We need a new tethered camera crawler for drain contractors and small water companies. They buy through our dealers, who also do the repairs, so the lift's wear parts must be changeable without opening the sealed body. It's a six-wheeled, steerable tractor with a powered camera lift and a camera that pans and rotates. Smallest pipe is 150 mm nominal, but count on only 140 mm clear; the largest is 600 mm. Crews change wheels on site with one key, and we sell extra wheel sets separately. Up to 400 mm the camera must reach the pipe's centre line. It should look at least 120 degrees to either side and turn endlessly, and the lift must also carry a 0.5 kg extra lamp.

It has to work with the reels already out there: 90 V DC, 80 W at the crawler, 250 m of 6.35 mm aramid-braided tether with six cores, two of them 1 mm² for power. I want 60 N of pull on wet pipe and 12 m/min on the big wheels. Stuck crawlers get hauled out by the tether with up to 3 kN. It goes down a 600 mm manhole on a hook, so keep it under 550 mm long as it hangs, cable included, and allow three times its weight for jerks. One person lifts it: 14 kg at most, camera included. IP68 at 10 m of water, and findable from the street with ordinary 512 Hz and 33 kHz locators.

We'll build 300 a year and the works cost should stay under 5,000 euros. We have our own CNC mills and lathes, a leak-test bench and an assembly room. Nearby are sheet-metal and welding shops, foundries for sand and die casting, a forge, gear cutters, injection and rubber moulders, platers, 3D printing bureaus, cable makers and board assemblers.

**Design reasoning**

**1. What the pipe and the reel ask for**

The 140 mm bore sets the cross-section, and pull sets the weight. If wet rubber grips at 0.6, 60 N needs 60 / (0.6 x 9.81) = 10.2 kg on driven wheels, under a ceiling of 14 kg. The other cases are 3 kN on the tether, three times the weight on the lifting point, and 1 bar of water.

**2. A heavy hull**

Hull, side covers, bottom cover and rear plate hold about 0.66 litres of metal. That is 5.6 kg in brass and 1.8 kg in aluminium. An aluminium crawler would weigh about 8 kg and pull 48 N, so I take nickel-plated brass. The whole comes to 11.98 kg, which grips with 70 N.

Brass would screen the locating coil, so the top cover is glass-filled PPS, with the coil in its raised panel above the hull's rim.

**3. Two motors for six wheels**

Six hub motors would need six gearboxes, drivers and sealed leads, which the cost aim rules out. Chains stretch and need adjusting. I use one 26 mm, 20 W gear motor a side, with a 2:1 bevel pair to the middle axle and five 48-tooth, module 1 gears along the side. Two of them are idlers, so all three wheels turn the same way.

- Side by side, the motors would fill all 52 mm between the gear cases and leave no walls. They lie end to end.
- 70 rpm becomes 35 rpm at the wheel. 1.7 N m becomes 3.4, rated at 3 after losses.
- On 70 mm radius, two sides pull 2 x 3 / 0.07 = 86 N, at 15 m/min.
- At the 5.2 N m peak a tooth carries 5.2 / 0.024 = 217 N, about 77 MPa at its root on a 7 mm face. Hardened 420 stainless, which yields above 1,000 MPa, takes that.
- Each 12 mm axle runs in one bearing in the hull and one in the side cover, 14 mm between centres. With the whole 117 N at the edge of one large tyre's flat tread, 84 mm out, the outer bearing sees 117 x 61 / 14 = 510 N.

**4. Wheels for a drain and for a culvert**

Six 140 mm wheels can't stand on a 96 mm pitch. Four go at the ends on spacer hubs, with tyres starting 68.5 mm from the centre line. Two 90 mm wheels run inside them, out to 66.5 mm, and keep the belly off steps.

For the smallest pipes the end wheels are exchanged for four more small ones, sold as a set. In a 140 mm bore their axles lie 3 mm below the pipe's centre. A square rim edge would stand 2.5 mm into the wall; a 10 mm bevel leaves 0.85 mm clear. Each wheel has a key for torque and one M5 bolt with a 4 mm socket.

**5. Raising the camera level**

A single swinging arm would tilt the camera, and a scissor lift adds sliding joints that jam with grit. A parallelogram of one channel-shaped arm and two links, 160 mm long, folds into a well in the hull and rises 151 mm. The camera hangs 36 mm below the arm's front pivot, so that it folds to 1 mm below the centre of a 140 mm bore; hung only 29 mm down, it would stay 6 mm above it.

- Camera, lamp and head, about 1.5 kg, load the pivot with 1.5 x 9.81 x 0.16 = 2.4 N m, before the arm's own weight.
- A 0.4 N m motor and a 24:1 worm give 3.8 N m at about 40% efficiency. The worm's lead angle, atan(1 / 12) = 4.8 degrees, is under the friction angle of 5.7 at 0.1, so it holds without a brake at rest; whether it creeps when shaken is to be tested.
- A 60 N gas strut takes 1.0 N m off when folded, on a 17 mm lever.
- A knock must not break the worm wheel, so it drives through a friction clutch: 0.1 x 2230 N x (8.8 + 9.6 mm) = 4.1 N m.

Strut and links sit outside the seals. The strut has a clip at its foot, and each link a plastic keeper, so dealers change them with the hull shut.

**6. A camera that looks everywhere**

A fork turns endlessly on two thin bearings, with a slip ring for power, video and data. The ball pans 135 degrees each way to a pin stop. Its wires pass through a hollow trunnion. Micro gear motors give 0.28 and 0.19 N m, and their large gears slip on tolerance rings when the camera is knocked. The camera plugs into the head by a keyed 26 mm spigot and one M5 screw.

**7. Hauling by the cable**

A fixed tail would mean opening the hull for every damaged cable, so the tether ends in a plug. The braid is wedged between a spike and a cone and set in epoxy, which keeps pull off the cores. At 3 kN in line:

- four M3 flange screws: 3000 / (4 x 5.03) = 149 MPa
- two 3 mm swivel pins, each cut at two planes: 106 MPa
- two 5 mm knuckle pins: 78 MPa

Behind the plug a knuckle lets the cable stand upright, so the folded crawler is 494 mm long. With its 202 mm width the diagonal is 534 mm, inside the manhole. A wire-rope loop on two posts takes the hook.

**8. Power, leads and water**

250 m of 1 mm² pair is 8.75 ohm, so 80 W arrives at about 81 V. A converter makes 24 V; the rated loads draw 3.1 A, or 74 W. With every motor at its current limit it would be 24 V x 5.1 A = 122 W. The drive motors' bridges report no current, so the control board measures the voltage and current that the tether delivers, and the controller throttles the motors so that the crawler never takes over 80 W, losses included. They can't all give their peak at once. The control board lies under the top cover and the drive board above the bottom cover. A jacketed lead runs inside the arm between two clamping glands.

The hull's covers have O-rings and its axles lip seals. Hull and camera are filled with dry gas through their own valves, and pressure sensors show a leak.

**How it is made**

- Hull: sand cast in brass and milled all over. A solid block would be 1.19 litres, or 10 kg, and most of it chips.
- Brass covers, aluminium lift and camera bodies: milled or turned from stock. At 300 a year dies don't pay.
- Pivot pins, spindle, socket and plug: turned from 303 stainless.
- Axles: turned from 420, with the seal's track hardened and ground. Axle gears and idlers: hobbed on their bores and hardened.
- Links, arm cover and clutch washer: laser-cut.
- Tyres: moulded on to their rims. Sleeves: cut from hose.
- Bought: motors, bearings, worm set, bevel gears, strut, slip ring, seals, contacts, image module and window.

**How it goes together**

1. Worm drive on the deck, then axles, gears and side covers.
2. Lift housing with arm and head, then strut and links.
3. Drive motors from below, on dowelled brackets.
4. Rear plate, socket, boards, covers and loop.
5. Camera, built aside and plugged on.
6. Middle wheels, then the large ones, which must come off first for service.
7. Plug, built on the tether: anchor, knuckle, soldered contacts, then the body over them.
8. Gas fill and leak test.

**Check against the brief**

The model that follows doesn't yet have five changes called for below; its release waits for them all: the tether connector, the lift housing, a wider bevel on the small rims, anodising on all rims and, unless the buyer rules salty sewage out, 316 for the wet 303 parts.

- Mass 14 kg: met by estimate, 11.98 kg.
- 140 mm clear bore: met with the small wheel set, by 0.85 mm at the rims. Grit there will rub, and worn tyres narrow the gap, so a wider bevel has to be worked out.
- Centre line to 400 mm: met, from 140 mm clear up. On the large wheels the camera reaches the centre up to about 480 mm; in 600 mm it stays 64 mm low.
- View: met, 135 degrees each way and endless rotation.
- 0.5 kg lamp: met on lift torque, 2.4 N m and at most 0.4 for arm and links against 3.8, even without the strut.
- Speed: met, 15 m/min; 10 m/min on small wheels.
- Steering: by running the two sides at different speeds; how well it turns on its 192 mm wheelbase is to be tested.
- Pull: to be tested. Motors give 86 N, grip about 70 N at 0.6, and less with the lighter small wheels: about 10.1 kg remain with them, or 59 N on the flat, and a small pipe's sloping walls press the wheels harder and add to that.
- 3 kN recovery: metal parts met by calculation for a pull in line: screws 149 MPa against 450, if ordered as A2-70; pins 106 against about 140 in shear for 303; the tail's neck 3000 / 31.2 = 96 against 240. The potted braid is to be tested. Missed with the cable turned up: the 79 mm lever can put 3000 x 79 / (2 x 34) = 3.5 kN on an M3 flange screw, so crews must haul level. A manhole turns the cable up all the same, so everything from the knuckle to the flange screws' threads in the hull has to be worked out for 3 kN across the plug; it may grow, and 56 mm of length is left.
- Length: met, 494 mm.
- Hook with three times the weight: 350 N, to be tested at the swaged ferrules.
- Reel supply: to be tested, with the controller's 80 W cap. Rated loads leave 6 W for converter losses. The other four cores carry CAN and video; the buyer must say whether the reels out there take them.
- IP68 at 10 m and locating range: to be tested.
- Wheels with one key: met.
- Lift service with the hull shut: met for strut, links and head pivots; missed for the camera lead, the link studs and the lift shaft's seals, bearings and clutch, which need the hull open. The lift housing must take in the worm drive, screw on from outside and plug into sealed contacts in the deck, so that it comes off whole with the hull shut. Housing and head, cut off from the hull's gas, then need their own fill valve and pressure sensor; room for all this, on a 3 mm deck with the drive motors 1 mm below it, has to be worked out, and it adds cost.
- Works cost: not costed, which must be done against the 5,000 euros before release. Two drive motors and the cast hull serve it.

Weak spots still open: 303 machines well but pits sooner than 316 in salty sewage, so the wet parts must change to 316 unless the buyer rules such drains out; bare aluminium rims on stainless axles will corrode if left wet, and must be anodised; and the cores bend at the knuckle, so their life needs a test.

design.py (build123d, millimetres) builds the pieces and their assembly, and ends with product, the parts list, where each made piece names the folder of its shop programs. Its other words: bodies: what moves as one, the first standing still; joins: how the copies of a body hold; joints: a tree, each at 0 in the pose drawn; stops: copies that meet at the end of a range; loops: pins that close a linkage; couples: gears, screws, belts and cables; rolls: how it runs on the floor; order: each copy with the way it comes from, and how far; show: about six seconds of the product at work; along: threaded on before the wire is fixed; yearly: how many are made in a year; spec: the ratings, loads, sizes and flows of such a product; drives: what moves each axis; tools: tool points with their payload; harnesses: wires and cables with their ends, holds and runs, cut to length. Part 1 of 4:

FILE: design.py
"""Tethered six-wheel pipe inspection crawler with a powered camera lift and a pan-and-rotate camera."""
from functools import cache
from math import acos, atan2, cos, degrees, hypot, pi, radians, sin, sqrt, tan

from build123d import *


# Fits and fasteners. Screws that the user doesn't undo are set with thread compound, and press fits that get wet with retaining compound
PRESS, DOWEL_PRESS, RING_PRESS = 0.03, 0.02, 0.08
SLIP, HEX_PLAY, GLUE_GAP, END_FLOAT = 0.05, 0.02, 0.1, 0.1
BACKLASH = 0.08  # in modules
GRIND_STOCK = 0.1
PITCH = {1.6: 0.35, 2: 0.4, 2.5: 0.45, 3: 0.5, 4: 0.7, 5: 0.8}
CLEARANCE = {1.6: 1.8, 2: 2.2, 2.5: 2.7, 3: 3.2, 4: 5, 5: 5.5}
SINK = 2.24  # ISO 10642 head, in thread diameters
GLAND = {1: (1.4, 0.75), 1.5: (2, 1.15)}  # O-ring cord: width and depth of its groove
LEAD_IN, LEAD_IN_ANGLE = 0.6, 30  # a side, at the mouth of a bore that an O-ring is pushed into
KEY, KEY_IN_SHAFT, KEY_IN_HUB = 3, 1.8, 1.4  # DIN 6885, 3 x 3
KEY_SLOT, PLUG_KEY_L, LUG_D, LUG_L = 2.3, 8, 2.5, 2  # the keys of the two plugs, and the lugs that clock their contact inserts
DOWEL_D, DOWEL_SEAT = 2, 3.5
BOARD = 1.6
GASKET, GASKET_SHEET = 0.5, 0.6  # as fitted, and free
WAVE_WASHER = 0.5

# Hull, from the centre of the middle axles: x to the right, y forward, z up
AXLE_PITCH = 96
HULL_X, HULL_Y, HULL_LOW, HULL_TOP = 34, 127, -31, 38
DECK, DECK_X, DECK_REAR = 17, 24.5, -40
DECK_NOTCH_X, DECK_NOTCH_L, DECK_NOTCH = 8, 6, 2.5  # under the folded head's gland
BAY_X, BAY_Y, BAY_R, BAY_ROOF, LEDGE, SUMP_X = 18, 119, 8.5, 14, -15, 24  # motor bay and the sump below it
SHELF, SHELF_FRONT = 16, -60  # the control board's bay
GEAR_FLOOR, GEAR_ROOM = 26, 25.7
COVER_T, COVER_Z, BOSS_D, BOSS_H = 7, 31, 44, 5
TOP_T, TOP_EDGE, TOP_FRONT, PANEL_X = 4, 2.5, -54, 18
BOTTOM_T = 3
NOSE_T, NOSE_X, NOSE_LOW, NOSE_TOP, NOSE_EDGE = 10, 27, -20, 31, 1.2
GUARD_X, GUARD_FRONT, GUARD_TOP, GUARD_DIP = 23, DECK_REAR, 57, 1.2
VALVE_Z, VALVE_RECESS = -21, 11
GEAR_YS = [k * AXLE_PITCH / 2 for k in range(-2, 3)]
AXLE_YS, IDLER_YS = GEAR_YS[::2], GEAR_YS[1::2]
SIDE_SCREWS = [(y + AXLE_PITCH / 4, s * 26.4) for y in GEAR_YS[:4] for s in (1, -1)] + [(e * 121, s * 25) for e in (1, -1) for s in (1, -1)]
BOTTOM_SCREWS = [(s * 29.7, y) for s in (1, -1) for y in (-112, -64, -16, 16, 64, 112)]
TOP_SCREW_X = 28.5
TOP_SCREWS = [(s * TOP_SCREW_X, y) for s in (1, -1) for y in (-116, -89, -62)]
RAIL_SCREWS = (-76, 0, 76)
GUARD_SCREWS = [(s * 15.5, -44.5) for s in (1, -1)]
BOARD_X, BOARD_SCREW_X = 23.5, 21
CONTROL_Y, CONTROL_L, CONTROL_SCREW_Y = -89.5, 57, 22.5
DRIVE_Y, DRIVE_L, DRIVE_SCREW_Y = -76.5, 77, 34.5
BOARD_PAD, BOARD_RELIEF, BOARD_RELIEF_R = 2.5, 1, 5.2
THERMAL_PAD_W, THERMAL_PAD_L = 5, 50
COIL_W, COIL_L, COIL_T, COIL_BED = 14, 44, 4, 4.2

# Wheel drives; stations along an axle count from the middle of the hull
MODULE, TEETH, GEAR_W, GEAR_BORE = 1, 48, 7, 14
AXLE_D, AXLE_BEARING_D, AXLE_BEARING_W = 12, 24, 6  # bearing 6901
SEAL_D, SEAL_W = 22, 5
STUB_D, WHEEL_SEAT, WHEEL_HUB = 10, 47, 14
SEAT_WASHER_D, SEAT_WASHER_T = 16, 1.2  # DIN 988
GEAR_KEY_AT, WHEEL_KEY_AT, BEVEL_KEY_AT, BEVEL_KEY_L = 30, 53.5, 13.6, 8
IDLER_PIN_D, IDLER_PIN_L, IDLER_PIN_AT, IDLER_BORE = 8, 16, 21.5, 10
BEVEL_MODULE, BEVEL_TEETH, PINION_TEETH, BEVEL_W = 0.8, 32, 16, 4.5
MOTOR_X, MOTOR_Y, MOTOR_D, MOTOR_L, MOTOR_PCD = 4, 25, 26, 86, 20
BRACKET_T, BRACKET_WEB, BRACKET_FOOT, BRACKET_SCREW_YS = 11, 4, 5, (-9, 1)
NEEDLE_BORE, NEEDLE_CUP, NEEDLE_L = 8, 12, 10  # bearing HK0810
BEVEL_FACE = 9.5
TYRE_R, TYRE_IN, TYRE_CROWN, TYRE_OUT, RIM_R, LUGS = 70, 68.5, 84, 101, 52, 25
SPACER_R, SPACER_IN, GUARD_RING_BORE = 30, 51, 40
SMALL_R, SMALL_IN, SMALL_CROWN, SMALL_OUT, SMALL_RIM_R, SMALL_LUGS = 45, 48, 51, 66.5, 26, 20
SMALLEST_PIPE_R, SMALL_RIM_BEVEL = 70, 10

# Lift: a parallelogram of arm and links
LIFT_L, LIFT_ANGLE, LIFT_LOW, LIFT_HIGH = 160, 13.5, -2.1, 65.5
PIVOT_Y, PIVOT_Z = -20, 44
LINK_DY, LINK_DZ = 6, -17
ARM_X, CHEEK_T, ARM_TOP, ARM_HEEL, ARM_TAPER, ARM_EDGE, WEB_END = 22, 3, 18.5, -3, 2, 0.8, 148.5
ARM_COVER_FROM, ARM_COVER_X, ARM_COVER_T, ARM_SCREW_X, BRIDGE_AT, BRIDGE_Z = 42, 20, 1, 10.5, 76, 8
TOWER_X, TOWER_R, TOWER_BORE, TOWER_WALL, HOUSING_TOP, HOUSING_REAR, HOUSING_FRONT, HOUSING_SIDE, HOUSING_BROW = 18.5, 15.5, 27, 5, 37, -39, 80, 10, 6
OUTLET_X, OUTLET_R, OUTLET_ANGLE, LEAD_D, FAIRLEAD_W, FAIRLEAD_H, FAIRLEAD_T = 7, 19.5, 25, 3.1, 15, 4.5, 6
BUSH_THREAD, BUSH_PITCH, BUSH_L, BUSH_NOSE, BUSH_HEAD, BUSH_FLATS, BUSH_FLAT_H, BUSH_BORE = 8, 0.5, 3.6, 0.4, 3.2, 6, 1.8, 3.3  # the camera lead's glands
SEAL_SEAT, LEAD_SEAL_D, LEAD_SEAL_L, LEAD_SEAL_SQUEEZE, LEAD_WAY, JACKET_IN_TOWER, JACKET_IN_HEAD = 4.6, 5.5, 5.6, 0.6, 3.7, 7.5, 12
WORM_X, WORM_D, WORM_TEETH, WORM_L, WORM_HUB, WHEEL_W = -5, 12, 24, 10, 4.5, 7  # module 1, one start
WORM_Z = PIVOT_Z - (WORM_D + WORM_TEETH) / 2
THRUST_D, THRUST_L, THRUST_RACE, WORM_BUSH_L = 10, 4, 1.2, 2.3  # thrust ball bearing F5-10M
CARRIER_REAR, CARRIER_FRONT, CARRIER_WALL, LIFT_MOTOR_D, LIFT_MOTOR_L, LIFT_MOTOR_PCD = -31.5, -2.5, 4, 16, 65, 13
QUILL_D, CLUTCH_D, CLUTCH_PITCH, CLUTCH_SPRING_T, HEX, HEX_L = 12, 14, 0.75, 1.25, 7, 15
CLUTCH_WASHER_D, CLUTCH_WASHER_T, CLUTCH_RELIEF, CLUTCH_THREAD_L, QUILL_STEP_D = 23, 1.5, 1.2, 3.1, 13
THRUST_COLLAR_D, THRUST_COLLAR_L, SENSOR_D, SENSOR_T = 15, 3.9, 24, 3
HEX_FIT, HEX_SHORT, HEX_TAPPED, PIN_CAP_D, PIN_CAP_T = 0.01, 0.6, 8.5, 12.5, 2.2
PIN_D, PIN_PILOT, PIN_GRIP, STUD_GRIP, PIN_HEAD, BUSH_D = 5, 1, 4.6, 4.1, 2, 7
LINK_GRIP = DECK_X - CHEEK_T - END_FLOAT - TOWER_X  # pushed over to the well's wall, a link is clear of its stud
KEEPER_Y, KEEPER_W, KEEPER_T, KEEPER_H, KEEPER_REACH = -8.3, 10, 3, 17, 3.7
HOUSING_SCREWS = [(-11, -34.5), (11, -34.5), (5.8, 35), (5.8, 60), (-11, 75), (2, 75)]
CARRIER_SCREWS = [(5.4, -17.5), (5.4, -5.5)]
HOUSING_DOWELS, CARRIER_DOWELS = [(0, -34.5), (-4.5, 75)], [(5.4, -11.5), (-10.5, -4.5)]
DECK_HOLES, WIRE_WAY, LINER_WALL = [(11, -28.5), (-10, 68.5)], 5, 0.5
STRUT_X, STRUT_Y, STRUT_Z, STRUT_AT, STRUT_L, STRUT_STROKE = 14.5, 10, 30, 122.5, 130, 40
STRUT_PIN_SEAT, STRUT_CLIP_AT = 6, 3.6

# Head block, from the arm's front pivot
HEAD_REAR, HEAD_FRONT, HEAD_TOP, CAMERA_DROP = -7.5, 18, 16, 36
HEAD_COVER_T, INLET_Z, INLET_TILT, INLET_RISE, INLET_BOSS, HEAD_ROOM = 2, -15, 20, 2, 6.3, 6.5
HEAD_SCREWS = [(s * 12, z) for s in (1, -1) for z in (5.5, -17, -40)]
BAR_Z, BAR_H, LAMP_Y, LAMP_PITCH = 13, 6, 8, 20
LAMP_SOCKET_D, LAMP_SOCKET_L, LAMP_SEAL_D = 8, 6, 12

# Camera, from the middle of its ball
BALL_R, DRUM_R, DRUM_BORE, DRUM_REAR, DRUM_FLOOR, CONE_FROM, CONE_ANGLE = 37, 28, 52, -79.5, -39, -46, 12
CAMERA_BACK, SPIGOT_D, SPIGOT_L, SHROUD_D, SHROUD_L, CAMERA_SOCKET_L = 80, 26, 10, 20, 4, 8
LOCK_D, LOCK_AT, LOCK_DEPTH, CAMERA_VALVE_R = 5, 5, 4.5, 27.5
SHELL_R, SHELL_X, SHELL_FRONT, SHELL_BORE, SHELL_FLOOR, LID_T = 36, 22, 25, 46, 15, 2
CHEEK_X, CHEEK_FLOOR, CHEEK_ROOM, CHEEK_TAIL, DUCT_D, DUCT_ANGLE, GROMMET_L, GROMMET_WALL = 29.5, 26, 11, -29, 4, 40, 6, 0.75
TRUNNION_D, TRUNNION_END, TRUNNION_HEX, TRUNNION_FLANGE, TRUNNION_FLANGE_T, PAN_HUB_D = 12, 12, 15.6, 28.5, 1.5, 10
FINE_MODULE, ROTATION_TEETH, PAN_TEETH, FINE_PINION, FINE_W = 0.4, 83, 58, 17, 2.5
ROTATION_CENTRES, PAN_CENTRES = (FINE_MODULE * (teeth + FINE_PINION) / 2 for teeth in (ROTATION_TEETH, PAN_TEETH))
HUB_REAR, CLAMP_T, MOUNT_T, PINION_AT, HUB_PILOT_D, HUB_PILOT_L, PILOT_PLAY = -70.5, 2.8, 1.5, 2.2, 49, 1.3, 0.03
JOURNAL_D, ROTATION_BEARING_D, ROTATION_BEARING_W, BEARING_SPACER = 17, 26, 5, 3  # bearings 6803
HUB_T = MOUNT_T + 2 * ROTATION_BEARING_W + BEARING_SPACER
SEAL_LAND_D, SEAL_GAP, TURNING_GLAND, RING_SEAT_D, GEAR_LIP, GEAR_HUB_D, GEAR_HUB_L = 21, 0.2, 1.25, 19, 0.8, 23.4, 3.4
DRUM_MOUTH, DRUM_STEP, DRUM_LEAD_IN, TANG_L, TANG_W, TANG_PLAY = 52.8, -75.2, 1.1, 9.2, 4.2, 0.4
MICRO_L, MICRO_SCREW, MICRO_SCREW_PITCH, PAN_MOTOR_X, ROTATION_BORE, PAN_BORE = 29, 1.6, 9, -10, 21, 12
DRUM_SCREW_Y, SLIP_RING_D, SLIP_RING_L, SLIP_RING_STOP = -76.8, 12.5, 30, 10.5
WINDOW_D, WINDOW_T, APERTURE, BEZEL_D, BEZEL_T, LENS_D, OPTICS_Y, OPTICS_SCREW_Z = 30, 2, 25, 41, 5, 8, 19, 8.5
PAN_RANGE, PAN_STOP_R, PAN_STOP_D = 135, 15.7, 3
WIRE_SLOT_W, WIRE_SLOT_DEPTH, WIRE_SLOT_R = 7.2, 1, 3
CHEEK_SCREWS = [(16.5, 0), (-14.5, 10), (-14.5, -10)]

# Tether connector; stations count rearward from the rear plate
SOCKET_Z, FLANGE, FLANGE_T, FLANGE_PITCH, FLANGE_SEAT, FLANGE_EDGE = 6, 39, 5, 29, 1.5, 0.8
SOCKET_SPIGOT, INSERT_D, INSERT_L, MATING, TIP_D, NOSE_FROM, NOSE_D, BARREL_END = 18, 14, 10, 3, 18, 10, 20, 20
BARREL_THREAD_FROM, COLLAR_THREAD_FROM, PLUG_KEY_AT = 8, 14, 14.8
COLLAR_D, COLLAR_END, COLLAR_THREAD, COLLAR_PITCH = 33, 31, 28, 1.5
PLUG_D, PLUG_SHOULDER, PLUG_END = 21, 24, 62
STEM_D, STEM_FROM, SWIVEL_PIN_D, SWIVEL_PIN_AT, SWIVEL_PIN_X, STOP_PIN_D, STOP_PIN_AT, SWIVEL = 14, 44, 3, 54, 6.2, 4, 47, 45
PLUG_BORE, FILL_HOLE_D, FILL_HOLE_AT, TETHER_BORE, CORE_BORE = 11, 2.5, 35, 6.5, 6
PLUG_INSERT_D, INSERT_RIM_D, INSERT_RIM_L, PLUG_LUG_R, JACKET_CUP_D, JACKET_CUP_L = 11, 13.4, 3, 5.4, 9, 15
ANCHOR_THREAD, ANCHOR_PITCH, ANCHOR_END, WEDGE_FROM, WEDGE_TO, SPIKE_FROM, SPIKE_TO, SPIKE_BORE, BRAID = 10, 1, 58, 23, 40, 21, 37, 5, 0.4
KNUCKLE_AT, KNUCKLE_ROOM, KNUCKLE_SLOT, KNUCKLE_PIN_D, KNUCKLE_HEAD_D, KNUCKLE_HEAD_X = 79, 8, 13, 5, 7, 9.8
KNUCKLE_PIN_L, KNUCKLE_HEAD_H, KNUCKLE_THREAD, KNUCKLE_PITCH, KNUCKLE_RELIEF = 5.5, 2.2, 6, 0.5, 1
KNUCKLE_KEY, KNUCKLE_KEY_DEPTH = 2.5, 1.6  # the pins' hexagon sockets, for an ISO 2936 key
KNUCKLE_EAR = KNUCKLE_HEAD_X - KNUCKLE_SLOT / 2
TAIL_RISE, TAIL_LEAN = 79, 32.5
SLEEVE_D, SLEEVE_BORE, SLEEVE_FROM, SLEEVE_TO, COUPLING_D, COUPLING_L, COUPLING_BLEND, TAIL_D, TAIL_END, TETHER_D = 16, 12, 14, 165, 17.5, 37, 3, 11.5, 247, 6.35
SLIP_RING_SEAT, INSERT_SEAT, PLUG_ROOM = SLIP_RING_D + GLUE_GAP, INSERT_D + GLUE_GAP, INSERT_RIM_D + GLUE_GAP

# Lowering loop
POST_X, POST_H, POST_T, FERRULE_L, ROPE_D, LOOP_LEAN, LOOP_SIDE, LOOP_RISE = 37.5, 19, 4.6, 20, 5.5, 41, 38, 40
POST_FOOT_W, POST_FOOT_L, POST_FOOT_T, POST_SCREW_Y = 6.8, 34, 4, 13
ROPE_CORE, ROPE_GRIP = 4, 11  # the ferrules are swaged on the bare rope
LOOP_FORWARD, LOOP_BACK = -111.9, 41.9  # it comes to lie on the lift arm, and on the top cover

HULL = Pos(0, 0, TYRE_R)
UP, DOWN = (Align.CENTER, Align.CENTER, Align.MIN), (Align.CENTER, Align.CENTER, Align.MAX)
X, Y, Z = Vector(1, 0, 0), Vector(0, 1, 0), Vector(0, 0, 1)


# ---------------------------------------------------------------- shared features
def polar(r, angle):
    return r * cos(radians(angle)), r * sin(radians(angle))


def frame(origin, z_dir, x_dir=None):
    return Plane(origin, x_dir=x_dir, z_dir=z_dir).location


def seats(points, out):
    """Places on a face, z pointing out of the metal."""
    return [frame(point, out) for point in points]


def drilled(places, d, depth):
    with Locations(*places):
        Cylinder(d / 2, depth, align=DOWN, mode=Mode.SUBTRACT)


def tapped(places, d, depth):
    """A blind thread, with the tap drill two pitches deeper."""
    drilled(places, d, depth)
    drilled(places, d - PITCH[d], depth + 2 * PITCH[d])


def countersunk(places, d, depth):
    drilled(places, CLEARANCE[d], depth)
    with Locations(*places):
        Cone(CLEARANCE[d] / 2, SINK * d / 2, (SINK * d - CLEARANCE[d]) / 2, align=DOWN, mode=Mode.SUBTRACT)


def seal_lead_in(places, d):
    with Locations(*places):
        Cone(d / 2, d / 2 + LEAD_IN, LEAD_IN / tan(radians(LEAD_IN_ANGLE)), align=DOWN, mode=Mode.SUBTRACT)


def outline(*corners, on=Plane.XY):
    """A face through corners (u, v); (u, v, c) is chamfered by c, and ("arc", u, v) lies on an arc between its neighbours."""
    points = []
    for k, corner in enumerate(corners):
        if len(corner) == 3 and corner[0] != "arc":
            here = Vector(*corner[:2])
            points += [here + (Vector(*other[:2]) - here).normalized() * corner[2] for other in (corners[k - 1], corners[(k + 1) % len(corners)])]
        else:
            points.append(corner if corner[0] == "arc" else Vector(*corner))
    edges = []
    for a, b, c in zip(points, points[1:] + points[:1], points[2:] + points[:2]):
        if isinstance(a, Vector):
            edges.append(Edge.make_line(a, b) if isinstance(b, Vector) else Edge.make_three_point_arc(a, b[1:], c))
    face = Face(Wire(edges))
    return on * (face if face.normal_at().Z > 0 else -face)


def turned(*corners):
    """Revolves a half section of (radius, z) about z."""
    revolve(outline(*corners, on=Plane.XZ), Axis.Z)


def groove(r, start, width, depth):
    return (r, start), (r - depth, start), (r - depth, start + width), (r, start + width)


def ring_groove(r, at, cord):
    width, depth = GLAND[cord]
    return groove(r, at - width / 2, width, depth)


def keyway(bore, start, length):
    with Locations((0, 0, start)):
        Box(bore / 2 + KEY_IN_HUB, KEY, length, align=(Align.MIN, Align.CENTER, Align.MIN), mode=Mode.SUBTRACT)


def key_seat(d, at, length, turn=0, tight=0):
    """A round-ended seat in a shaft along z, on its +x side unless turned."""
    with BuildSketch(Plane.YZ.rotated((0, 0, turn)).offset(d / 2 - KEY_IN_SHAFT), mode=Mode.PRIVATE) as plan:
        with Locations((0, at)):
            SlotOverall(length, KEY - tight, rotation=90)
    extrude(plan.sketch, KEY, mode=Mode.SUBTRACT)


def key_slot(mouth, bore, depth):
    """The slot on the -x side of a socket's bore that its plug's key slides into."""
    extrude(rounded(-bore / 2 - KEY_SLOT, 0, -(KEY + SLIP) / 2, (KEY + SLIP) / 2, 1.3, Plane(mouth)), -depth, mode=Mode.SUBTRACT)


def lug(r, top, length=LUG_L):
    with Locations((-r, 0, top)):
        Cylinder((LUG_D - SLIP) / 2, length, align=DOWN)


def hexagon(across, on=Plane.XY):
    return outline(*[polar(across / sqrt(3), 60 * k) for k in range(6)], on=on)


def rounded(x0, x1, y0, y1, r, on=Plane.XY):
    with BuildSketch() as plan:
        with Locations(((x0 + x1) / 2, (y0 + y1) / 2)):
            RectangleRounded(x1 - x0, y1 - y0, r)
    return on * plan.face()


def band(face, cord):
    """The plan of an O-ring groove that follows the rim of a face."""
    rim, half = face.outer_wire(), GLAND[cord][0] / 2
    return Face(rim.offset_2d(half), [rim.offset_2d(-half)])


def gear_outline(module, teeth, backlash):
    """Involute teeth of 20 degrees, the first on +x."""
    pitch_r = module * teeth / 2
    base, root, tip = pitch_r * cos(radians(20)), pitch_r - 1.25 * module, pitch_r + module
    involute = lambda r: tan(acos(min(base / r, 1))) - acos(min(base / r, 1))
    half = lambda r: degrees((pi * module / 2 - backlash) / (2 * pitch_r) + involute(pitch_r) - involute(r))
    foot = [root, base] if base > root else [root]
    corners = []
    for k in range(teeth):
        at = lambda r, side: polar(r, 360 * k / teeth + side * half(r))
        corners += [*(at(r, -1) for r in foot), ("arc", *at(pitch_r, -1)), at(tip, -1), at(tip, 1), ("arc", *at(pitch_r, 1)), *(at(r, 1) for r in foot[::-1])]
    return outline(*corners)


def gear_blank(module, teeth, width, bore, stock=0.0):
    tip = module * (teeth + 2) / 2
    with BuildPart() as blank:
        turned((bore / 2 - stock, 0, 0.3 + stock), (tip, 0), (tip, width), (bore / 2 - stock, width, 0.3 + stock))
    return blank.part


def spur_gear(module, teeth, width, bore, keyed=False):
    with BuildPart() as gear:
        extrude(gear_outline(module, teeth, BACKLASH * module), width)
        Hole(bore / 2)
        chamfer(gear.edges().filter_by(GeomType.CIRCLE).filter_by(lambda e: e.is_closed), 0.3)
        if keyed:
            keyway(bore, 0, width)
    return gear.part


def make_ring(bore, outside, length):
    with BuildPart() as ring:
        Cylinder(outside / 2, length, align=UP)
        Hole(bore / 2)
    return ring.part


# ---------------------------------------------------------------- hull
def side(s, y=0):
    """The frame of an axle on the right (1) or left (-1): z runs outward."""
    return frame((0, y, 0), X * s, Y * s)


SOCKET = frame((0, -HULL_Y - NOSE_T, SOCKET_Z), -Y, X)
FLANGE_SCREWS = [(a * FLANGE_PITCH / 2, b * FLANGE_PITCH / 2) for a in (1, -1) for b in (1, -1)]
RAILS = [Pos(s * TOP_SCREW_X, (TOP_FRONT + HULL_Y) / 2, HULL_TOP) * Rot(0, 0, 90 - 90 * s) for s in (1, -1)]
KEEPERS = [Pos(s * TOP_SCREW_X, KEEPER_Y, HULL_TOP) * Rot(0, 0, 90 - 90 * s) for s in (1, -1)]
CONTROL = Pos(0, CONTROL_Y, SHELF)
DRIVE = Pos(0, DRIVE_Y, LEDGE) * Rot(0, 180, 0)
CONTROL_HOLES = [(a * BOARD_SCREW_X, b * CONTROL_SCREW_Y) for a in (1, -1) for b in (1, -1)]
DRIVE_HOLES = [(a * BOARD_SCREW_X, b * DRIVE_SCREW_Y) for a in (1, -1) for b in (1, -1)]
BOARD_SEATS = [CONTROL * Pos(*p) for p in CONTROL_HOLES] + [DRIVE * Pos(*p) for p in DRIVE_HOLES]
BRACKET_SCREWS = [(s * BOARD_SCREW_X, y) for s in (1, -1) for y in BRACKET_SCREW_YS]
BRACKET_SEATS = seats([(x, s * (MOTOR_Y + y), LEDGE) for s in (1, -1) for x, y in BRACKET_SCREWS], -Z)
BRACKET_DOWELS = [(s * BOARD_SCREW_X, sum(BRACKET_SCREW_YS) / 2) for s in (1, -1)]
BRACKET_DOWEL_SEATS = seats([(x, s * (MOTOR_Y + y), LEDGE) for s in (1, -1) for x, y in BRACKET_DOWELS], -Z)


@cache
def gear_lobes(r, waist):
    with BuildSketch() as lobes:
        with Locations(*[(y, 0) for y in GEAR_YS]):
            Circle(r)
        fillet(lobes.vertices().filter_by(lambda v: abs(v.Y) > 1), waist)
    return lobes.face()


def side_seal_path():
    return gear_lobes(28, 8)


def bottom_seal_path():
    return rounded(-SUMP_X - 2, SUMP_X + 2, -BAY_Y - 2, BAY_Y + 2, 8)


def top_seal_path():
    return rounded(-SUMP_X - 1.4, SUMP_X + 1.4, -BAY_Y - 2, SHELF_FRONT + 2, 7.5)


def make_hull():
    with BuildPart() as hull:
        with Locations((0, 0, HULL_LOW)):
            Box(2 * HULL_X, 2 * HULL_Y, HULL_TOP - HULL_LOW, align=UP)
        # the well that the lift folds into
        extrude(rounded(-DECK_X, DECK_X, DECK_REAR, HULL_Y + 10, 5.5, Plane.XY.offset(DECK)), HULL_TOP - DECK, mode=Mode.SUBTRACT)
        extrude(rounded(-DECK_NOTCH_X, DECK_NOTCH_X, HULL_Y - DECK_NOTCH_L, HULL_Y + 10, 5.5, Plane.XY.offset(DECK)), -DECK_NOTCH, mode=Mode.SUBTRACT)
        for keeper in KEEPERS:  # seats of the link keepers, under the rails
            extrude(rounded(-10, KEEPER_REACH + END_FLOAT, -KEEPER_W / 2 - END_FLOAT, KEEPER_W / 2 + END_FLOAT, 3.2, Plane(keeper)), -KEEPER_T, mode=Mode.SUBTRACT)
            tapped([keeper * Pos(0, 0, -KEEPER_T)], 2.5, 6)
        # sump, motor bay and board bay
        extrude(rounded(-SUMP_X, SUMP_X, -BAY_Y, BAY_Y, 6, Plane.XY.offset(HULL_LOW)), LEDGE - HULL_LOW, mode=Mode.SUBTRACT)
        extrude(rounded(-BAY_X, BAY_X, -BAY_Y, BAY_Y, BAY_R, Plane.XY.offset(LEDGE)), BAY_ROOF - LEDGE, mode=Mode.SUBTRACT)
        extrude(rounded(-SUMP_X, SUMP_X, -BAY_Y, SHELF_FRONT, 6, Plane.XY.offset(SHELF)), HULL_TOP - SHELF, mode=Mode.SUBTRACT)
        extrude(rounded(-BAY_X, BAY_X, -BAY_Y, SHELF_FRONT, BAY_R, Plane.XY.offset(BAY_ROOF)), SHELF - BAY_ROOF, mode=Mode.SUBTRACT)
        for board, screw_y in ((CONTROL, CONTROL_SCREW_Y), (DRIVE, DRIVE_SCREW_Y)):  # each board lies on four corner pads only
            extrude(rounded(-BOARD_X, BOARD_X, BOARD_PAD - screw_y, screw_y - BOARD_PAD, BOARD_RELIEF_R, Plane(board)), -BOARD_RELIEF, mode=Mode.SUBTRACT)
        for s in (1, -1):  # gear cases
            extrude(side(s) * Pos(0, 0, GEAR_FLOOR) * gear_lobes(GEAR_ROOM, 3), HULL_X - GEAR_FLOOR, dir=X * s, mode=Mode.SUBTRACT)
            axles = [side(s, y) * Pos(0, 0, GEAR_FLOOR) for y in AXLE_YS]
            drilled(axles, AXLE_BEARING_D, AXLE_BEARING_W)
            with Locations(*axles):
                Cone(AXLE_BEARING_D / 2, AXLE_BEARING_D / 2 + 0.4, 0.4, align=DOWN, mode=Mode.SUBTRACT)
            drilled(axles, 19, AXLE_BEARING_W + 0.6)
            drilled(axles[1:2], 19, GEAR_FLOOR - BAY_X)
            drilled([side(s, y) * Pos(0, 0, GEAR_FLOOR) for y in IDLER_YS], IDLER_PIN_D, GEAR_FLOOR - IDLER_PIN_AT)
            tapped([side(s) * Pos(y, z, HULL_X) for y, z in SIDE_SCREWS], 3, 6)
        drilled([SOCKET * Pos(0, 0, -NOSE_T)], SOCKET_SPIGOT, HULL_Y - BAY_Y)
        seal_lead_in([SOCKET * Pos(0, 0, -NOSE_T)], SOCKET_SPIGOT)
        drilled(seats([(0, -HULL_Y, VALVE_Z)], -Y), 3, HULL_Y - BAY_Y)
        tapped([SOCKET * Pos(x, z, -NOSE_T) for x, z in FLANGE_SCREWS], 3, 5.3)
        tapped(seats([(x, y, HULL_LOW) for x, y in BOTTOM_SCREWS], -Z), 3, 6)
        tapped([Pos(x, y, HULL_TOP) for x, y in TOP_SCREWS] + [rail * Pos(0, y) for rail in RAILS for y in RAIL_SCREWS], 2.5, 5)
        tapped([Pos(x, y, HULL_TOP) for x, y in GUARD_SCREWS], 3, 6)
        tapped(BOARD_SEATS + BRACKET_SEATS, 2.5, 6)
        countersunk(seats([(x, y, BAY_ROOF) for x, y in HOUSING_SCREWS + CARRIER_SCREWS], -Z), 2.5, DECK - BAY_ROOF)
        drilled([Pos(x, y, DECK) for x, y in DECK_HOLES], WIRE_WAY, DECK - BAY_ROOF)
        drilled([Pos(x, y, DECK) for x, y in HOUSING_DOWELS + CARRIER_DOWELS], DOWEL_D, DECK - BAY_ROOF)
        drilled(BRACKET_DOWEL_SEATS, DOWEL_D + SLIP, DOWEL_SEAT)
    return hull.part


def make_side_cover():
    with BuildPart() as cover:
        extrude(rounded(-HULL_Y, HULL_Y, -COVER_Z, COVER_Z, 6), COVER_T)
        chamfer(cover.edges().group_by(Axis.Z)[-1], 1)
        axles = [Pos(y, 0) for y in AXLE_YS]
        with Locations(*axles):
            Cylinder(BOSS_D / 2, COVER_T + BOSS_H, align=UP)
            Hole(SEAL_D / 2)
        chamfer(cover.edges().group_by(Axis.Z)[-1], 0.5)
        inside = seats([(y, 0, 0) for y in AXLE_YS], -Z)
        drilled(inside, AXLE_BEARING_D, AXLE_BEARING_W)
        with Locations(*inside):
            Cone(AXLE_BEARING_D / 2, AXLE_BEARING_D / 2 + 0.4, 0.4, align=DOWN, mode=Mode.SUBTRACT)
        drilled(seats([(y, 0, 0) for y in IDLER_YS], -Z), IDLER_PIN_D, 4)  # the idler pins dowel the cover
        extrude(band(side_seal_path(), 1.5), GLAND[1.5][1], dir=Z, mode=Mode.SUBTRACT)
        countersunk([Pos(y, z, COVER_T) for y, z in SIDE_SCREWS], 3, COVER_T)
        tapped(seats([(s * POST_SCREW_Y, COVER_Z, POST_X - HULL_X) for s in (1, -1)], Y), 3, 8)
    return cover.part


def make_bottom_cover():
    with BuildPart() as cover:
        Box(2 * HULL_X, 2 * HULL_Y, BOTTOM_T, align=UP)
        chamfer(cover.edges().group_by(Axis.Z)[-1], 0.6)
        extrude(band(bottom_seal_path(), 1.5), GLAND[1.5][1], dir=Z, mode=Mode.SUBTRACT)
        countersunk([Pos(x, y, BOTTOM_T) for x, y in BOTTOM_SCREWS], 3, BOTTOM_T)
    return cover.part


def make_top_cover():
    """Plastic, so that the locating coil, which lies in its crowned panel above all the hull's brass, can send through it."""
    with BuildPart() as cover:
        with Locations((0, (TOP_FRONT - HULL_Y) / 2)):
            Box(2 * HULL_X, HULL_Y + TOP_FRONT, TOP_T, align=UP)
        chamfer(cover.edges().filter_by(Axis.Y).group_by(Axis.Z)[-1], TOP_EDGE)
        loft([outline((-PANEL_X, 1), (PANEL_X, 1), (PANEL_X, TOP_T + rise), ("arc", 0, TOP_T + rise + 1.5), (-PANEL_X, TOP_T + rise), on=Plane.XZ.offset(-y))
              for y, rise in ((-HULL_Y, 0.5), (TOP_FRONT, 3.5))], ruled=True)
        extrude(band(top_seal_path(), 1.5), GLAND[1.5][1], dir=Z, mode=Mode.SUBTRACT)
        extrude(rounded(-COIL_W / 2 - GLUE_GAP, COIL_W / 2 + GLUE_GAP, CONTROL_Y - COIL_L / 2 - 3, CONTROL_Y + COIL_L / 2 + 3, 3.2), COIL_BED, mode=Mode.SUBTRACT)  # the coil's bed
        countersunk([Pos(x, y, TOP_T) for x, y in TOP_SCREWS], 2.5, TOP_T)
    return cover.part


def make_top_rail():
    with BuildPart() as rail:
        with Locations(((DECK_X + HULL_X) / 2 - TOP_SCREW_X, 0)):
            Box(HULL_X - DECK_X, HULL_Y - TOP_FRONT - 0.4, TOP_T, align=UP)
        chamfer(rail.edges().filter_by(Axis.Y).group_by(Axis.Z)[-1].sort_by(Axis.X)[-1], TOP_EDGE)
        countersunk([Pos(0, y, TOP_T) for y in RAIL_SCREWS], 2.5, TOP_T)
    return rail.part


def make_rear_plate():
    def octagon(x, low, top, edge, z):
        return outline((-x, low, edge), (x, low, edge), (x, top, edge), (-x, top, edge), on=Plane.XY.offset(z))

    base = HULL_X, HULL_LOW - 1, HULL_TOP + TOP_T, TOP_EDGE
    with BuildPart() as plate:
        extrude(octagon(*base, 0), 1.5)
        loft([octagon(*base, 1.5), *[octagon(NOSE_X + more, NOSE_LOW - more, NOSE_TOP + more, 1.5, z) for more, z in ((NOSE_EDGE, NOSE_T - 0.8), (-NOSE_EDGE, NOSE_T))]], ruled=True)
        drilled([Pos(0, SOCKET_Z, NOSE_T)], SOCKET_SPIGOT, NOSE_T)
        seal_lead_in([Pos(0, SOCKET_Z, NOSE_T), frame((0, SOCKET_Z, 0), -Z)], SOCKET_SPIGOT)
        drilled([Pos(x, SOCKET_Z + z, NOSE_T) for x, z in FLANGE_SCREWS], CLEARANCE[3], NOSE_T)
        drilled([Pos(0, VALVE_Z, NOSE_T)], VALVE_RECESS, 4)  # fill valve
        drilled([Pos(0, VALVE_Z, NOSE_T)], 5, NOSE_T)
        drilled(seats([(0, VALVE_Z, 0)], -Z), 9, GLAND[1.5][1])
    return plate.part


def make_lift_guard():
    """Sheds debris and snagged tether over the arm's rear edge when the crawler backs."""
    height = GUARD_TOP - HULL_TOP
    with BuildPart() as guard:
        extrude(rounded(-GUARD_X, GUARD_X, TOP_FRONT + 0.2, GUARD_FRONT, 4), 7)
        loft([rounded(-GUARD_X, GUARD_X, TOP_FRONT + 0.2, GUARD_FRONT, 4, Plane.XY.offset(7)), rounded(-GUARD_X + 3, GUARD_X - 3, GUARD_FRONT - 4.5, GUARD_FRONT, 2, Plane.XY.offset(height))], ruled=True)
        extrude(outline((-12, height), ("arc", 0, height - GUARD_DIP), (12, height), on=Plane.XZ), -TOP_FRONT, mode=Mode.SUBTRACT)
        screws = [Pos(x, y, height) for x, y in GUARD_SCREWS]
        drilled(screws, 6, height - 7)
        drilled(screws, CLEARANCE[3], height)
    return guard.part


def liner(length):
    return make_ring(WIRE_WAY - GLUE_GAP - 2 * LINER_WALL, WIRE_WAY - GLUE_GAP, length)


def make_deck_liner():
    return liner(DECK - BAY_ROOF + 1)


def hull_board(length, holes, notches):
    with BuildPart() as board:
        with BuildSketch():
            RectangleRounded(2 * BOARD_X, length, 5)
            with Locations(*notches):
                RectangleRounded(12, 14, 2, mode=Mode.SUBTRACT)
            with Locations(*holes):
                Circle(CLEARANCE[2.5] / 2, mode=Mode.SUBTRACT)
        extrude(amount=BOARD)
    return board.part


def make_control_board():
    return hull_board(CONTROL_L, CONTROL_HOLES, [(0, -CONTROL_L / 2), (11, CONTROL_L / 2)])


def make_drive_board():
    return hull_board(DRIVE_L, DRIVE_HOLES, [(-11, -DRIVE_L / 2)])


# ---------------------------------------------------------------- wheel drives
AXLE_END, BEVEL_STUB_END = WHEEL_SEAT + WHEEL_HUB - 0.5, BEVEL_FACE - 2.5


def axle_blank(driven, stock=0.0):
    """The outer journal carries the lip seal's track, which is hardened and then ground from this stock."""
    r, seat, stub, inner = AXLE_D / 2, (GEAR_BORE + PRESS) / 2, (STUB_D - SLIP) / 2, GEAR_FLOOR - AXLE_BEARING_W
    clip = groove(stub, BEVEL_FACE - 0.95, 0.95, stub - 3.5)  # DIN 6799, size 7
    inner_end = [(0, BEVEL_STUB_END), (stub, BEVEL_STUB_END, 0.4), *clip, (stub, inner)] if driven else [(0, inner)]
    with BuildPart() as blank:
        turned(*inner_end, (r, inner, 0.4), (r, GEAR_FLOOR), (seat, GEAR_FLOOR, 0.3), (seat, HULL_X - END_FLOAT, 0.3), (r + stock, HULL_X - END_FLOAT),
               (r + stock, WHEEL_SEAT - 1 - stock / 0.3), (r - 0.3, WHEEL_SEAT), (stub, WHEEL_SEAT), (stub, AXLE_END, 0.5), (0, AXLE_END))
        tapped([Pos(0, 0, AXLE_END)], 5, 9)
    return blank.part


def axle(driven):
    with BuildPart() as shaft:
        add(axle_blank(driven))
        key_seat(GEAR_BORE, GEAR_KEY_AT, 6)
        key_seat(STUB_D, WHEEL_KEY_AT, 10)
        for turn in (0, 180) if driven else ():  # open at the end, for two square-ended keys that the clip keeps in
            key_seat(STUB_D, BEVEL_KEY_AT - BEVEL_KEY_L / 2, 2 * BEVEL_KEY_L + KEY, turn)
    return shaft.part


def make_axle():
    return axle(driven=False)


def make_drive_axle():
    return axle(driven=True)


def make_axle_gear():
    return spur_gear(MODULE, TEETH, GEAR_W, GEAR_BORE, keyed=True)


def make_idler_gear():
    return spur_gear(MODULE, TEETH, GEAR_W, IDLER_BORE)


def bush(bore, outside, length):
    r, seat = (bore + SLIP + PRESS) / 2, (outside + PRESS) / 2  # the bore closes in as the bush is pressed home
    with BuildPart() as part:
        turned((r, 0, 0.2), (seat, 0, 0.3), (seat, length, 0.3), (r, length, 0.2))
    return part.part


def make_idler_bush():
    return bush(IDLER_PIN_D, IDLER_BORE, HULL_X - GEAR_FLOOR - 0.2)


MOTOR_SCREWS = [polar(MOTOR_PCD / 2, 45 + 90 * k) for k in range(4)]


def make_motor_bracket():
    """One bore centres the motor and holds the needle bearing that takes the pinion's side load off the motor's shaft."""
    with BuildPart() as bracket:
        with Locations((0, -BRACKET_T / 2, LEDGE)):
            Box(2 * BAY_X - 3.2, BRACKET_T, BAY_ROOF - LEDGE - 1, align=UP)
        extrude(rounded(0.3 - SUMP_X, SUMP_X - 0.3, BRACKET_SCREW_YS[0] - 3, BRACKET_SCREW_YS[1] + 3, 1, Plane.XY.offset(LEDGE)), -BRACKET_FOOT)
        drilled(seats([(MOTOR_X, 0, 0)], Y), NEEDLE_CUP - DOWEL_PRESS, BRACKET_T)
        screws = seats([(MOTOR_X + x, -BRACKET_T, z) for x, z in MOTOR_SCREWS], -Y)
        drilled(screws, 4.8, BRACKET_T - BRACKET_WEB)
        drilled(screws, CLEARANCE[2.5], BRACKET_T)
        drilled([Pos(x, y, LEDGE) for x, y in BRACKET_SCREWS], CLEARANCE[2.5], BRACKET_FOOT)
        drilled([Pos(x, y, LEDGE) for x, y in BRACKET_DOWELS], DOWEL_D, BRACKET_FOOT)
    return bracket.part


def washer_recess():
    """A rim bears on the hardened washer that lies against the axle's shoulder."""
    r, floor = SEAT_WASHER_D / 2 + 0.3, WHEEL_SEAT + SEAT_WASHER_T
    return (STUB_D / 2, floor, 0.3), (r, floor), (r, WHEEL_SEAT, 0.3)


def make_large_rim():
    r, step, face = STUB_D / 2, (GUARD_RING_BORE + RING_PRESS) / 2, WHEEL_SEAT + WHEEL_HUB
    with BuildPart() as rim:
        turned(*washer_recess(), (step, WHEEL_SEAT, 0.5), (step, SPACER_IN), (SPACER_R, SPACER_IN, 0.5), (SPACER_R, TYRE_IN - 1), (RIM_R, TYRE_IN - 1, 0.8), (RIM_R, TYRE_OUT),
               (RIM_R - 4, TYRE_OUT), (RIM_R - 8, TYRE_IN + 6), (11, TYRE_IN + 6, 2), (11, face), (r, face))
        keyway(STUB_D, WHEEL_SEAT, WHEEL_HUB)
    return rim.part


def make_small_rim():
    r, face = STUB_D / 2, WHEEL_SEAT + WHEEL_HUB
    with BuildPart() as rim:
        turned(*washer_recess(), (SMALL_RIM_R, WHEEL_SEAT), (SMALL_RIM_R, SMALL_OUT, SMALL_RIM_BEVEL), (11, SMALL_OUT, 2), (11, face), (r, face, 0.3))
        keyway(STUB_D, WHEEL_SEAT, WHEEL_HUB)
    return rim.part


def tyre(section, groove_section, groove_w, lugs):
    with BuildPart() as tread_groove:
        extrude(outline(*groove_section, on=Plane.XZ), groove_w / 2, both=True)
    with BuildPart() as part:
        turned(*section)
        with PolarLocations(0, lugs):
            add(tread_groove.part, mode=Mode.SUBTRACT)
    return part.part


def make_large_tyre():
    r, floor, wall = TYRE_R, TYRE_R - 4, RIM_R + 2
    return tyre([(RIM_R, TYRE_IN), (r, TYRE_IN), (r, TYRE_CROWN), ("arc", r - 6, TYRE_CROWN + 9.5), (wall + 1, TYRE_OUT), (RIM_R, TYRE_OUT)],
                [(floor, TYRE_IN), (r + 1, TYRE_IN), (r + 1, TYRE_OUT), (wall, TYRE_OUT), (wall, TYRE_OUT - 4), ("arc", floor - 5, TYRE_CROWN + 7), (floor, TYRE_CROWN - 1)], 8, LUGS)


def make_small_tyre():
    """The shoulder follows the wall of the smallest pipe, a bore of 140 mm."""
    nose, middle = SMALL_RIM_R - SMALL_RIM_BEVEL, (SMALL_CROWN + SMALL_OUT) / 2
    r, floor, wall = SMALL_R, SMALL_R - 2, nose + 2
    shoulder = lambda z: r + sqrt(SMALLEST_PIPE_R**2 - z**2) - sqrt(SMALLEST_PIPE_R**2 - SMALL_CROWN**2)
    return tyre([(SMALL_RIM_R, SMALL_IN), (r, SMALL_IN), (r, SMALL_CROWN), ("arc", shoulder(middle), middle), (shoulder(SMALL_OUT), SMALL_OUT), (nose, SMALL_OUT), (SMALL_RIM_R, SMALL_OUT - SMALL_RIM_BEVEL)],
                [(floor, SMALL_IN), (r + 1, SMALL_IN), (r + 1, SMALL_OUT), (wall, SMALL_OUT), (wall + 2, SMALL_OUT - 2), ("arc", shoulder(middle) - 1, middle - 1.5), (floor, SMALL_CROWN - 0.5)], 4, SMALL_LUGS)


def make_guard_ring():
    """Turns close to the side cover's boss and keeps grit from the axle seal."""
    bore, width = GUARD_RING_BORE / 2, SPACER_IN - WHEEL_SEAT
    with BuildPart() as ring:
        turned((bore, 0, 0.3), (SPACER_R, 0, 0.5), (SPACER_R, width, 0.3), (bore, width, 0.3))
    return ring.part


def make_wheel_cap():
    with BuildPart() as cap:
        turned((CLEARANCE[5] / 2, 0), (10, 0), (10, 2, 0.5), (CLEARANCE[5] / 2, 2))
    return cap.part


# ---------------------------------------------------------------- lift
OUTLET = Pos(OUTLET_X, PIVOT_Y, PIVOT_Z) * Rot(OUTLET_ANGLE - 90, 0, 0) * Pos(0, 0, OUTLET_R)
LINK_SEATS = [frame((s * TOWER_X, PIVOT_Y + LINK_DY, PIVOT_Z + LINK_DZ), X * s) for s in (1, -1)]
STRUT_SEAT = frame((STRUT_X - 2, STRUT_Y, STRUT_Z), X)
HEAD_SEATS = [frame((s * TOWER_X, y, z), X * s) for y, z in ((0, 0), (LINK_DY, LINK_DZ)) for s in (1, -1)]
WORM = frame((WORM_X, PIVOT_Y, WORM_Z), Y, Z)
STOP_LEDGE = Vector(ARM_HEEL, ARM_TOP).rotate(Axis.Z, LIFT_HIGH - ARM_TAPER).Y
STOP_RIB = [Vector(PIVOT_Y, PIVOT_Z) + Vector(BRIDGE_AT + y, BRIDGE_Z - FAIRLEAD_T).rotate(Axis.Z, LIFT_LOW - ARM_TAPER) for y in (-3.5, 3.5)]


def pivot_seats(places):
    drilled(places, PIN_D, PIN_PILOT)
    tapped(places, 3, 5.2)


def gland_seat(place):
    """The cable bush presses the lead's rubber seal on this flat floor."""
    drilled([place], BUSH_THREAD, SEAL_SEAT - 1.6 * BUSH_PITCH)
    drilled([place], BUSH_THREAD - BUSH_PITCH, SEAL_SEAT)
    drilled([place], LEAD_WAY, SEAL_SEAT + 4)


def housing_plan():
    rib = STRUT_X - 2
    with BuildSketch() as plan:
        Polygon((-TOWER_X, HOUSING_REAR), (TOWER_X, HOUSING_REAR), (TOWER_X, 2), (rib, 4.5), (rib, STRUT_Y + 5), (HOUSING_SIDE, STRUT_Y + 11), (HOUSING_SIDE, HOUSING_FRONT), (-TOWER_X, HOUSING_FRONT), align=None)
        fillet(plan.vertices(), 3.2)
    return plan.face()

def housing_seal_path():
    """Outside the deck screws, which open into the hull."""
    x, wall, rear, front, waist = TOWER_X - 2, HOUSING_SIDE - 1.5, HOUSING_REAR + 1.5, HOUSING_FRONT - 1.5, CARRIER_FRONT + 2.5
    with BuildSketch() as plan:
        Polygon((-x, rear), (x, rear), (x, waist), (wall, waist), (wall, front), (-x, front), align=None)
        fillet(plan.vertices(), 3.5)
    return plan.face()


def housing_room():
    x, motor = TOWER_X - TOWER_WALL, WORM_X + LIFT_MOTOR_D / 2 + 0.5
    with BuildSketch() as plan:
        Polygon((-x, CARRIER_REAR - 0.5), (x, CARRIER_REAR - 0.5), (x, CARRIER_FRONT + 0.5), (motor, CARRIER_FRONT + 0.5), (motor, HOUSING_FRONT - 8), (-x, HOUSING_FRONT - 8), align=None)
        fillet(plan.vertices(), 3.2)
    return plan.face()


def make_lift_housing():
    """Dowelled to the deck, metal on metal, which sets the worm's mesh. The ledge behind its tower stops the raised arm, and the rib across its roof the folded one."""
    shoulder, rear = HOUSING_TOP - PIVOT_Z, HOUSING_REAR - PIVOT_Y
    low, high = (Vector(OUTLET_R, v).rotate(Axis.Z, OUTLET_ANGLE) for v in (-5, 5))
    with BuildPart() as housing:
        tower = outline((rear, shoulder), (low.X, shoulder), (low.X, low.Y), (high.X, high.Y), polar(TOWER_R, 79), ("arc", *polar(TOWER_R, 120)),
                        (-sqrt(TOWER_R**2 - STOP_LEDGE**2), STOP_LEDGE), (rear, STOP_LEDGE), on=Plane.YZ)
        extrude(Pos(0, PIVOT_Y, PIVOT_Z) * tower, TOWER_X, both=True)
        extrude(outline(*[(p.X, p.Y) for p in STOP_RIB], *[(p.X, HOUSING_TOP) for p in STOP_RIB[::-1]], on=Plane.YZ), TOWER_X, both=True)
        extrude(housing_plan(), 2 * PIVOT_Z, mode=Mode.INTERSECT)
        extrude(Pos(0, 0, DECK) * housing_plan(), HOUSING_TOP - DECK)
        brow = outline((0, 0), (-HOUSING_BROW, 0), (0, -HOUSING_BROW), on=Plane.YZ)  # room for the camera lead under the folded arm
        extrude(Pos(0, HOUSING_FRONT, HOUSING_TOP) * brow, TOWER_X, both=True, mode=Mode.SUBTRACT)
        extrude(Pos(0, 0, DECK) * housing_room(), WORM_Z + LIFT_MOTOR_D / 2 + 0.7 - DECK, mode=Mode.SUBTRACT)
        extrude(Pos(0, 0, DECK) * band(housing_seal_path(), 1), GLAND[1][1], dir=Z, mode=Mode.SUBTRACT)
        drilled(seats([(TOWER_X, PIVOT_Y, PIVOT_Z)], X), TOWER_BORE, 2 * TOWER_X)
        gland_seat(OUTLET)
        drilled(LINK_SEATS, PIN_D, TOWER_WALL)
        drilled([STRUT_SEAT], PIN_D, STRUT_PIN_SEAT)
        drilled([STRUT_SEAT], PIN_D - 0.2, STRUT_PIN_SEAT + 0.6)
        tapped(seats([(x, y, DECK) for x, y in HOUSING_SCREWS], -Z), 2.5, 6)
        drilled(seats([(x, y, DECK) for x, y in HOUSING_DOWELS], -Z), DOWEL_D + SLIP, DOWEL_SEAT)
    return housing.part


WORM_PLATE = frame((WORM_X, CARRIER_REAR + CARRIER_WALL, WORM_Z), -Y, X)
WORM_PLATE_SCREWS = [(10, 3), (10, -5.4)]
LIFT_MOTOR_FACE = frame((WORM_X, CARRIER_FRONT, WORM_Z), -Y, Z)
LIFT_MOTOR_SCREWS = [polar(LIFT_MOTOR_PCD / 2, a) for a in (40, 220)]
THRUST_RECESS = CARRIER_REAR + CARRIER_WALL - PIVOT_Y + WORM_L / 2 + THRUST_L


def make_worm_carrier():
    with BuildPart() as carrier:
        extrude(rounded(WORM_X - 8.3, WORM_X + 13.3, CARRIER_REAR + CARRIER_WALL, CARRIER_FRONT, 0.5, Plane.XY.offset(DECK)), WORM_Z + 7.5 - DECK)
        extrude(rounded(WORM_X - 12, WORM_X + 7.5, CARRIER_REAR - 5, CARRIER_FRONT - CARRIER_WALL, 2.6, Plane.XY.offset(DECK)), 20, mode=Mode.SUBTRACT)
        inside = LIFT_MOTOR_FACE * Pos(0, 0, CARRIER_WALL)
        drilled([inside], BUSH_D, CARRIER_WALL)
        drilled([inside * Pos(*p) for p in LIFT_MOTOR_SCREWS], CLEARANCE[1.6], CARRIER_WALL)
        drilled([inside * Pos(*p, 3) for p in LIFT_MOTOR_SCREWS], 3.3, 4.8)  # their heads lie under the thrust bearing's seat
        tapped([WORM_PLATE * Pos(*p) for p in WORM_PLATE_SCREWS], 2.5, 5)
        tapped(seats([(x, y, DECK) for x, y in CARRIER_SCREWS], -Z), 2.5, 6)
        drilled(seats([(x, y, DECK) for x, y in CARRIER_DOWELS], -Z), DOWEL_D + SLIP, DOWEL_SEAT)
    return carrier.part


def make_worm_plate():
    with BuildPart() as plate:
        extrude(rounded(-6.5, 13.3, DECK - WORM_Z, 6.5, 1), CARRIER_WALL)
        drilled([Pos(0, 0, CARRIER_WALL)], BUSH_D, CARRIER_WALL)
        drilled(seats([(0, 0, 0)], -Z), THRUST_D + 0.2, THRUST_RECESS)
        countersunk([Pos(*p, CARRIER_WALL) for p in WORM_PLATE_SCREWS], 2.5, CARRIER_WALL)
    return plate.part


def make_worm_bush():
    return bush(PIN_D, BUSH_D, WORM_BUSH_L)


def make_worm_shaft():
    """The motor's shaft enters its socket, and the worm's set screw passes its wall on to the flat."""
    rear, front = CARRIER_REAR - PIVOT_Y, CARRIER_FRONT - PIVOT_Y - 1.2
    with BuildPart() as shaft:
        turned((0, rear), (PIN_D / 2, rear, 0.4), (PIN_D / 2, front, 0.3), (0, front))
        drilled([Pos(0, 0, front)], 3 + SLIP, 12.5)
        drilled(seats([(PIN_D / 2, 0, (WORM_L + WORM_HUB) / 2)], X), 3.1, PIN_D / 2)
    return shaft.part


QUILL_SEAL_AT = TOWER_X - TOWER_WALL / 2
CLUTCH_AT = WORM_X + WHEEL_W / 2
CLUTCH_THREAD_AT = CLUTCH_AT + CLUTCH_WASHER_T + 0.7 + CLUTCH_RELIEF
THRUST_COLLAR_AT = TOWER_X - TOWER_WALL - END_FLOAT - THRUST_COLLAR_L
TAB_FLOOR = QUILL_D / 2 + SLIP
HEX_RELIEF = 8.2


def lift_shaft_blank():
    r, end, collar, thread_end = QUILL_D / 2, ARM_X - CHEEK_T - 0.01, TOWER_WALL - TOWER_X + END_FLOAT, CLUTCH_THREAD_AT + CLUTCH_THREAD_L
    with BuildPart() as shaft:
        turned((HEX / 2, -end), (r, -end, 0.3), *ring_groove(r, -QUILL_SEAL_AT, 1.5), (r, collar), (10.5, collar, 0.3), (10.5, CLUTCH_AT - WHEEL_W, 0.3), (CLUTCH_D / 2, CLUTCH_AT - WHEEL_W),
               *groove(CLUTCH_D / 2, CLUTCH_THREAD_AT - CLUTCH_RELIEF, CLUTCH_RELIEF, 0.5), (CLUTCH_D / 2, thread_end - 0.5), (QUILL_STEP_D / 2, thread_end),
               (QUILL_STEP_D / 2, THRUST_COLLAR_AT), (r, THRUST_COLLAR_AT), *ring_groove(r, QUILL_SEAL_AT, 1.5), (r, end, 0.3), (HEX / 2, end))
        drilled([Pos(0, 0, end)], HEX_RELIEF, 2 * end - HEX_L)
    return shaft.part


def make_lift_shaft():
    """Hollow, and clamped between the arm's cheeks. A disc spring presses the worm wheel on its collar, so that the lift slips under a push."""
    with BuildPart() as shaft:
        add(lift_shaft_blank())
        extrude(hexagon(HEX + HEX_PLAY), -ARM_X, mode=Mode.SUBTRACT)
        with BuildSketch(*[Plane.YZ.rotated((0, 0, turn)).offset(TAB_FLOOR) for turn in (0, 180)]):  # keyways for the clutch washer's tabs
            with Locations((0, (CLUTCH_AT + THRUST_COLLAR_AT) / 2)):
                SlotCenterToCenter(THRUST_COLLAR_AT - CLUTCH_AT, KEY, rotation=90)
        extrude(amount=KEY, mode=Mode.SUBTRACT)
    return shaft.part


def make_clutch_washer():
    """Keyed to the shaft by its two tabs: the wheel slips on it, and spring and nut never turn."""
    with BuildPart() as washer:
        with BuildSketch():
            Circle(CLUTCH_WASHER_D / 2)
            Circle(CLUTCH_D / 2 + 0.1, mode=Mode.SUBTRACT)
            with PolarLocations(TAB_FLOOR + 0.1, 2):
                Rectangle(2, KEY - 0.2, align=(Align.MIN, Align.CENTER))
        extrude(amount=CLUTCH_WASHER_T)
    return washer.part


def make_thrust_collar():
    """Stands on the shaft's step and runs on the right bearing, as the shaft's own collar does on the left one. It carries the sensor's rotor."""
    return make_ring(QUILL_D + SLIP, THRUST_COLLAR_D, THRUST_COLLAR_L)


def make_clutch_nut():
    """Sets the slip torque, and is locked with thread compound."""
    with BuildPart() as nut:
        turned((CLUTCH_D / 2, 0), (9.5, 0, 0.3), (9.5, 3, 0.3), (CLUTCH_D / 2, 3))
        Box(30, 17, 10, mode=Mode.INTERSECT)
    return nut.part


def make_lift_bearing():
    r, seat = (QUILL_D + SLIP) / 2, (TOWER_BORE + 1.5 * PRESS) / 2
    with BuildPart() as bearing:
        turned((r, 0, 0.5), (seat, 0, 0.5), (seat, TOWER_WALL, 0.3), (r, TOWER_WALL, 0.3))
    return bearing.part


def hexagon_pin_blank():
    end = ARM_X - HEX_SHORT
    with BuildPart() as pin:
        turned((0, -end), (4, -end, 0.8), (4, end, 0.8), (0, end))
        tapped([frame((0, 0, s * end), Z * s) for s in (1, -1)], 4, HEX_TAPPED)
    return pin.part


def make_hexagon_pin():
    """Milled to a light drive fit, and shorter than the arm is wide: its M4 screws clamp the cheeks on the shaft's ends with 3 kN, which holds 5.7 N m without play."""
    with BuildPart() as pin:
        add(hexagon_pin_blank())
        extrude(hexagon(HEX + HEX_PLAY + HEX_FIT), ARM_X, both=True, mode=Mode.INTERSECT)
    return pin.part


def make_pin_cap():
    with BuildPart() as cap:
        turned((0, 0), (PIN_CAP_D / 2, 0), (PIN_CAP_D / 2, PIN_CAP_T, 0.5), (0, PIN_CAP_T))
        countersunk([Pos(0, 0, PIN_CAP_T)], 4, PIN_CAP_T)
    return cap.part


def pivot_pin(head_d):
    top = PIN_GRIP + PIN_HEAD
    with BuildPart() as pin:
        turned((0, 0), (PIN_D / 2 - 0.01, 0, 0.15), (PIN_D / 2 - 0.01, PIN_GRIP), (head_d / 2, PIN_GRIP), (head_d / 2, top, 0.5), (0, top))
        countersunk([Pos(0, 0, top)], 3, top)
    return pin.part


def make_pivot_pin():
    return pivot_pin(10)


def make_head_pin():
    """Its wide head is the head block's rubbing disc."""
    return pivot_pin(24)


def make_pivot_bush():
    return bush(PIN_D, BUSH_D, CHEEK_T)


def make_link_stud():
    """Drawn into the housing's wall from inside by its thread, which is blind and lets no water in."""
    seat, r = (PIN_D + PRESS) / 2, PIN_D / 2 - 0.01
    with BuildPart() as stud:
        turned((0, -TOWER_WALL - 1), (3.5, -TOWER_WALL - 1, 0.3), (3.5, -TOWER_WALL), (seat, -TOWER_WALL), (seat, 0), (r, 0.4), (r, LINK_GRIP, 0.15), (0, LINK_GRIP))
        tapped([Pos(0, 0, LINK_GRIP)], 3, 5)
    return stud.part
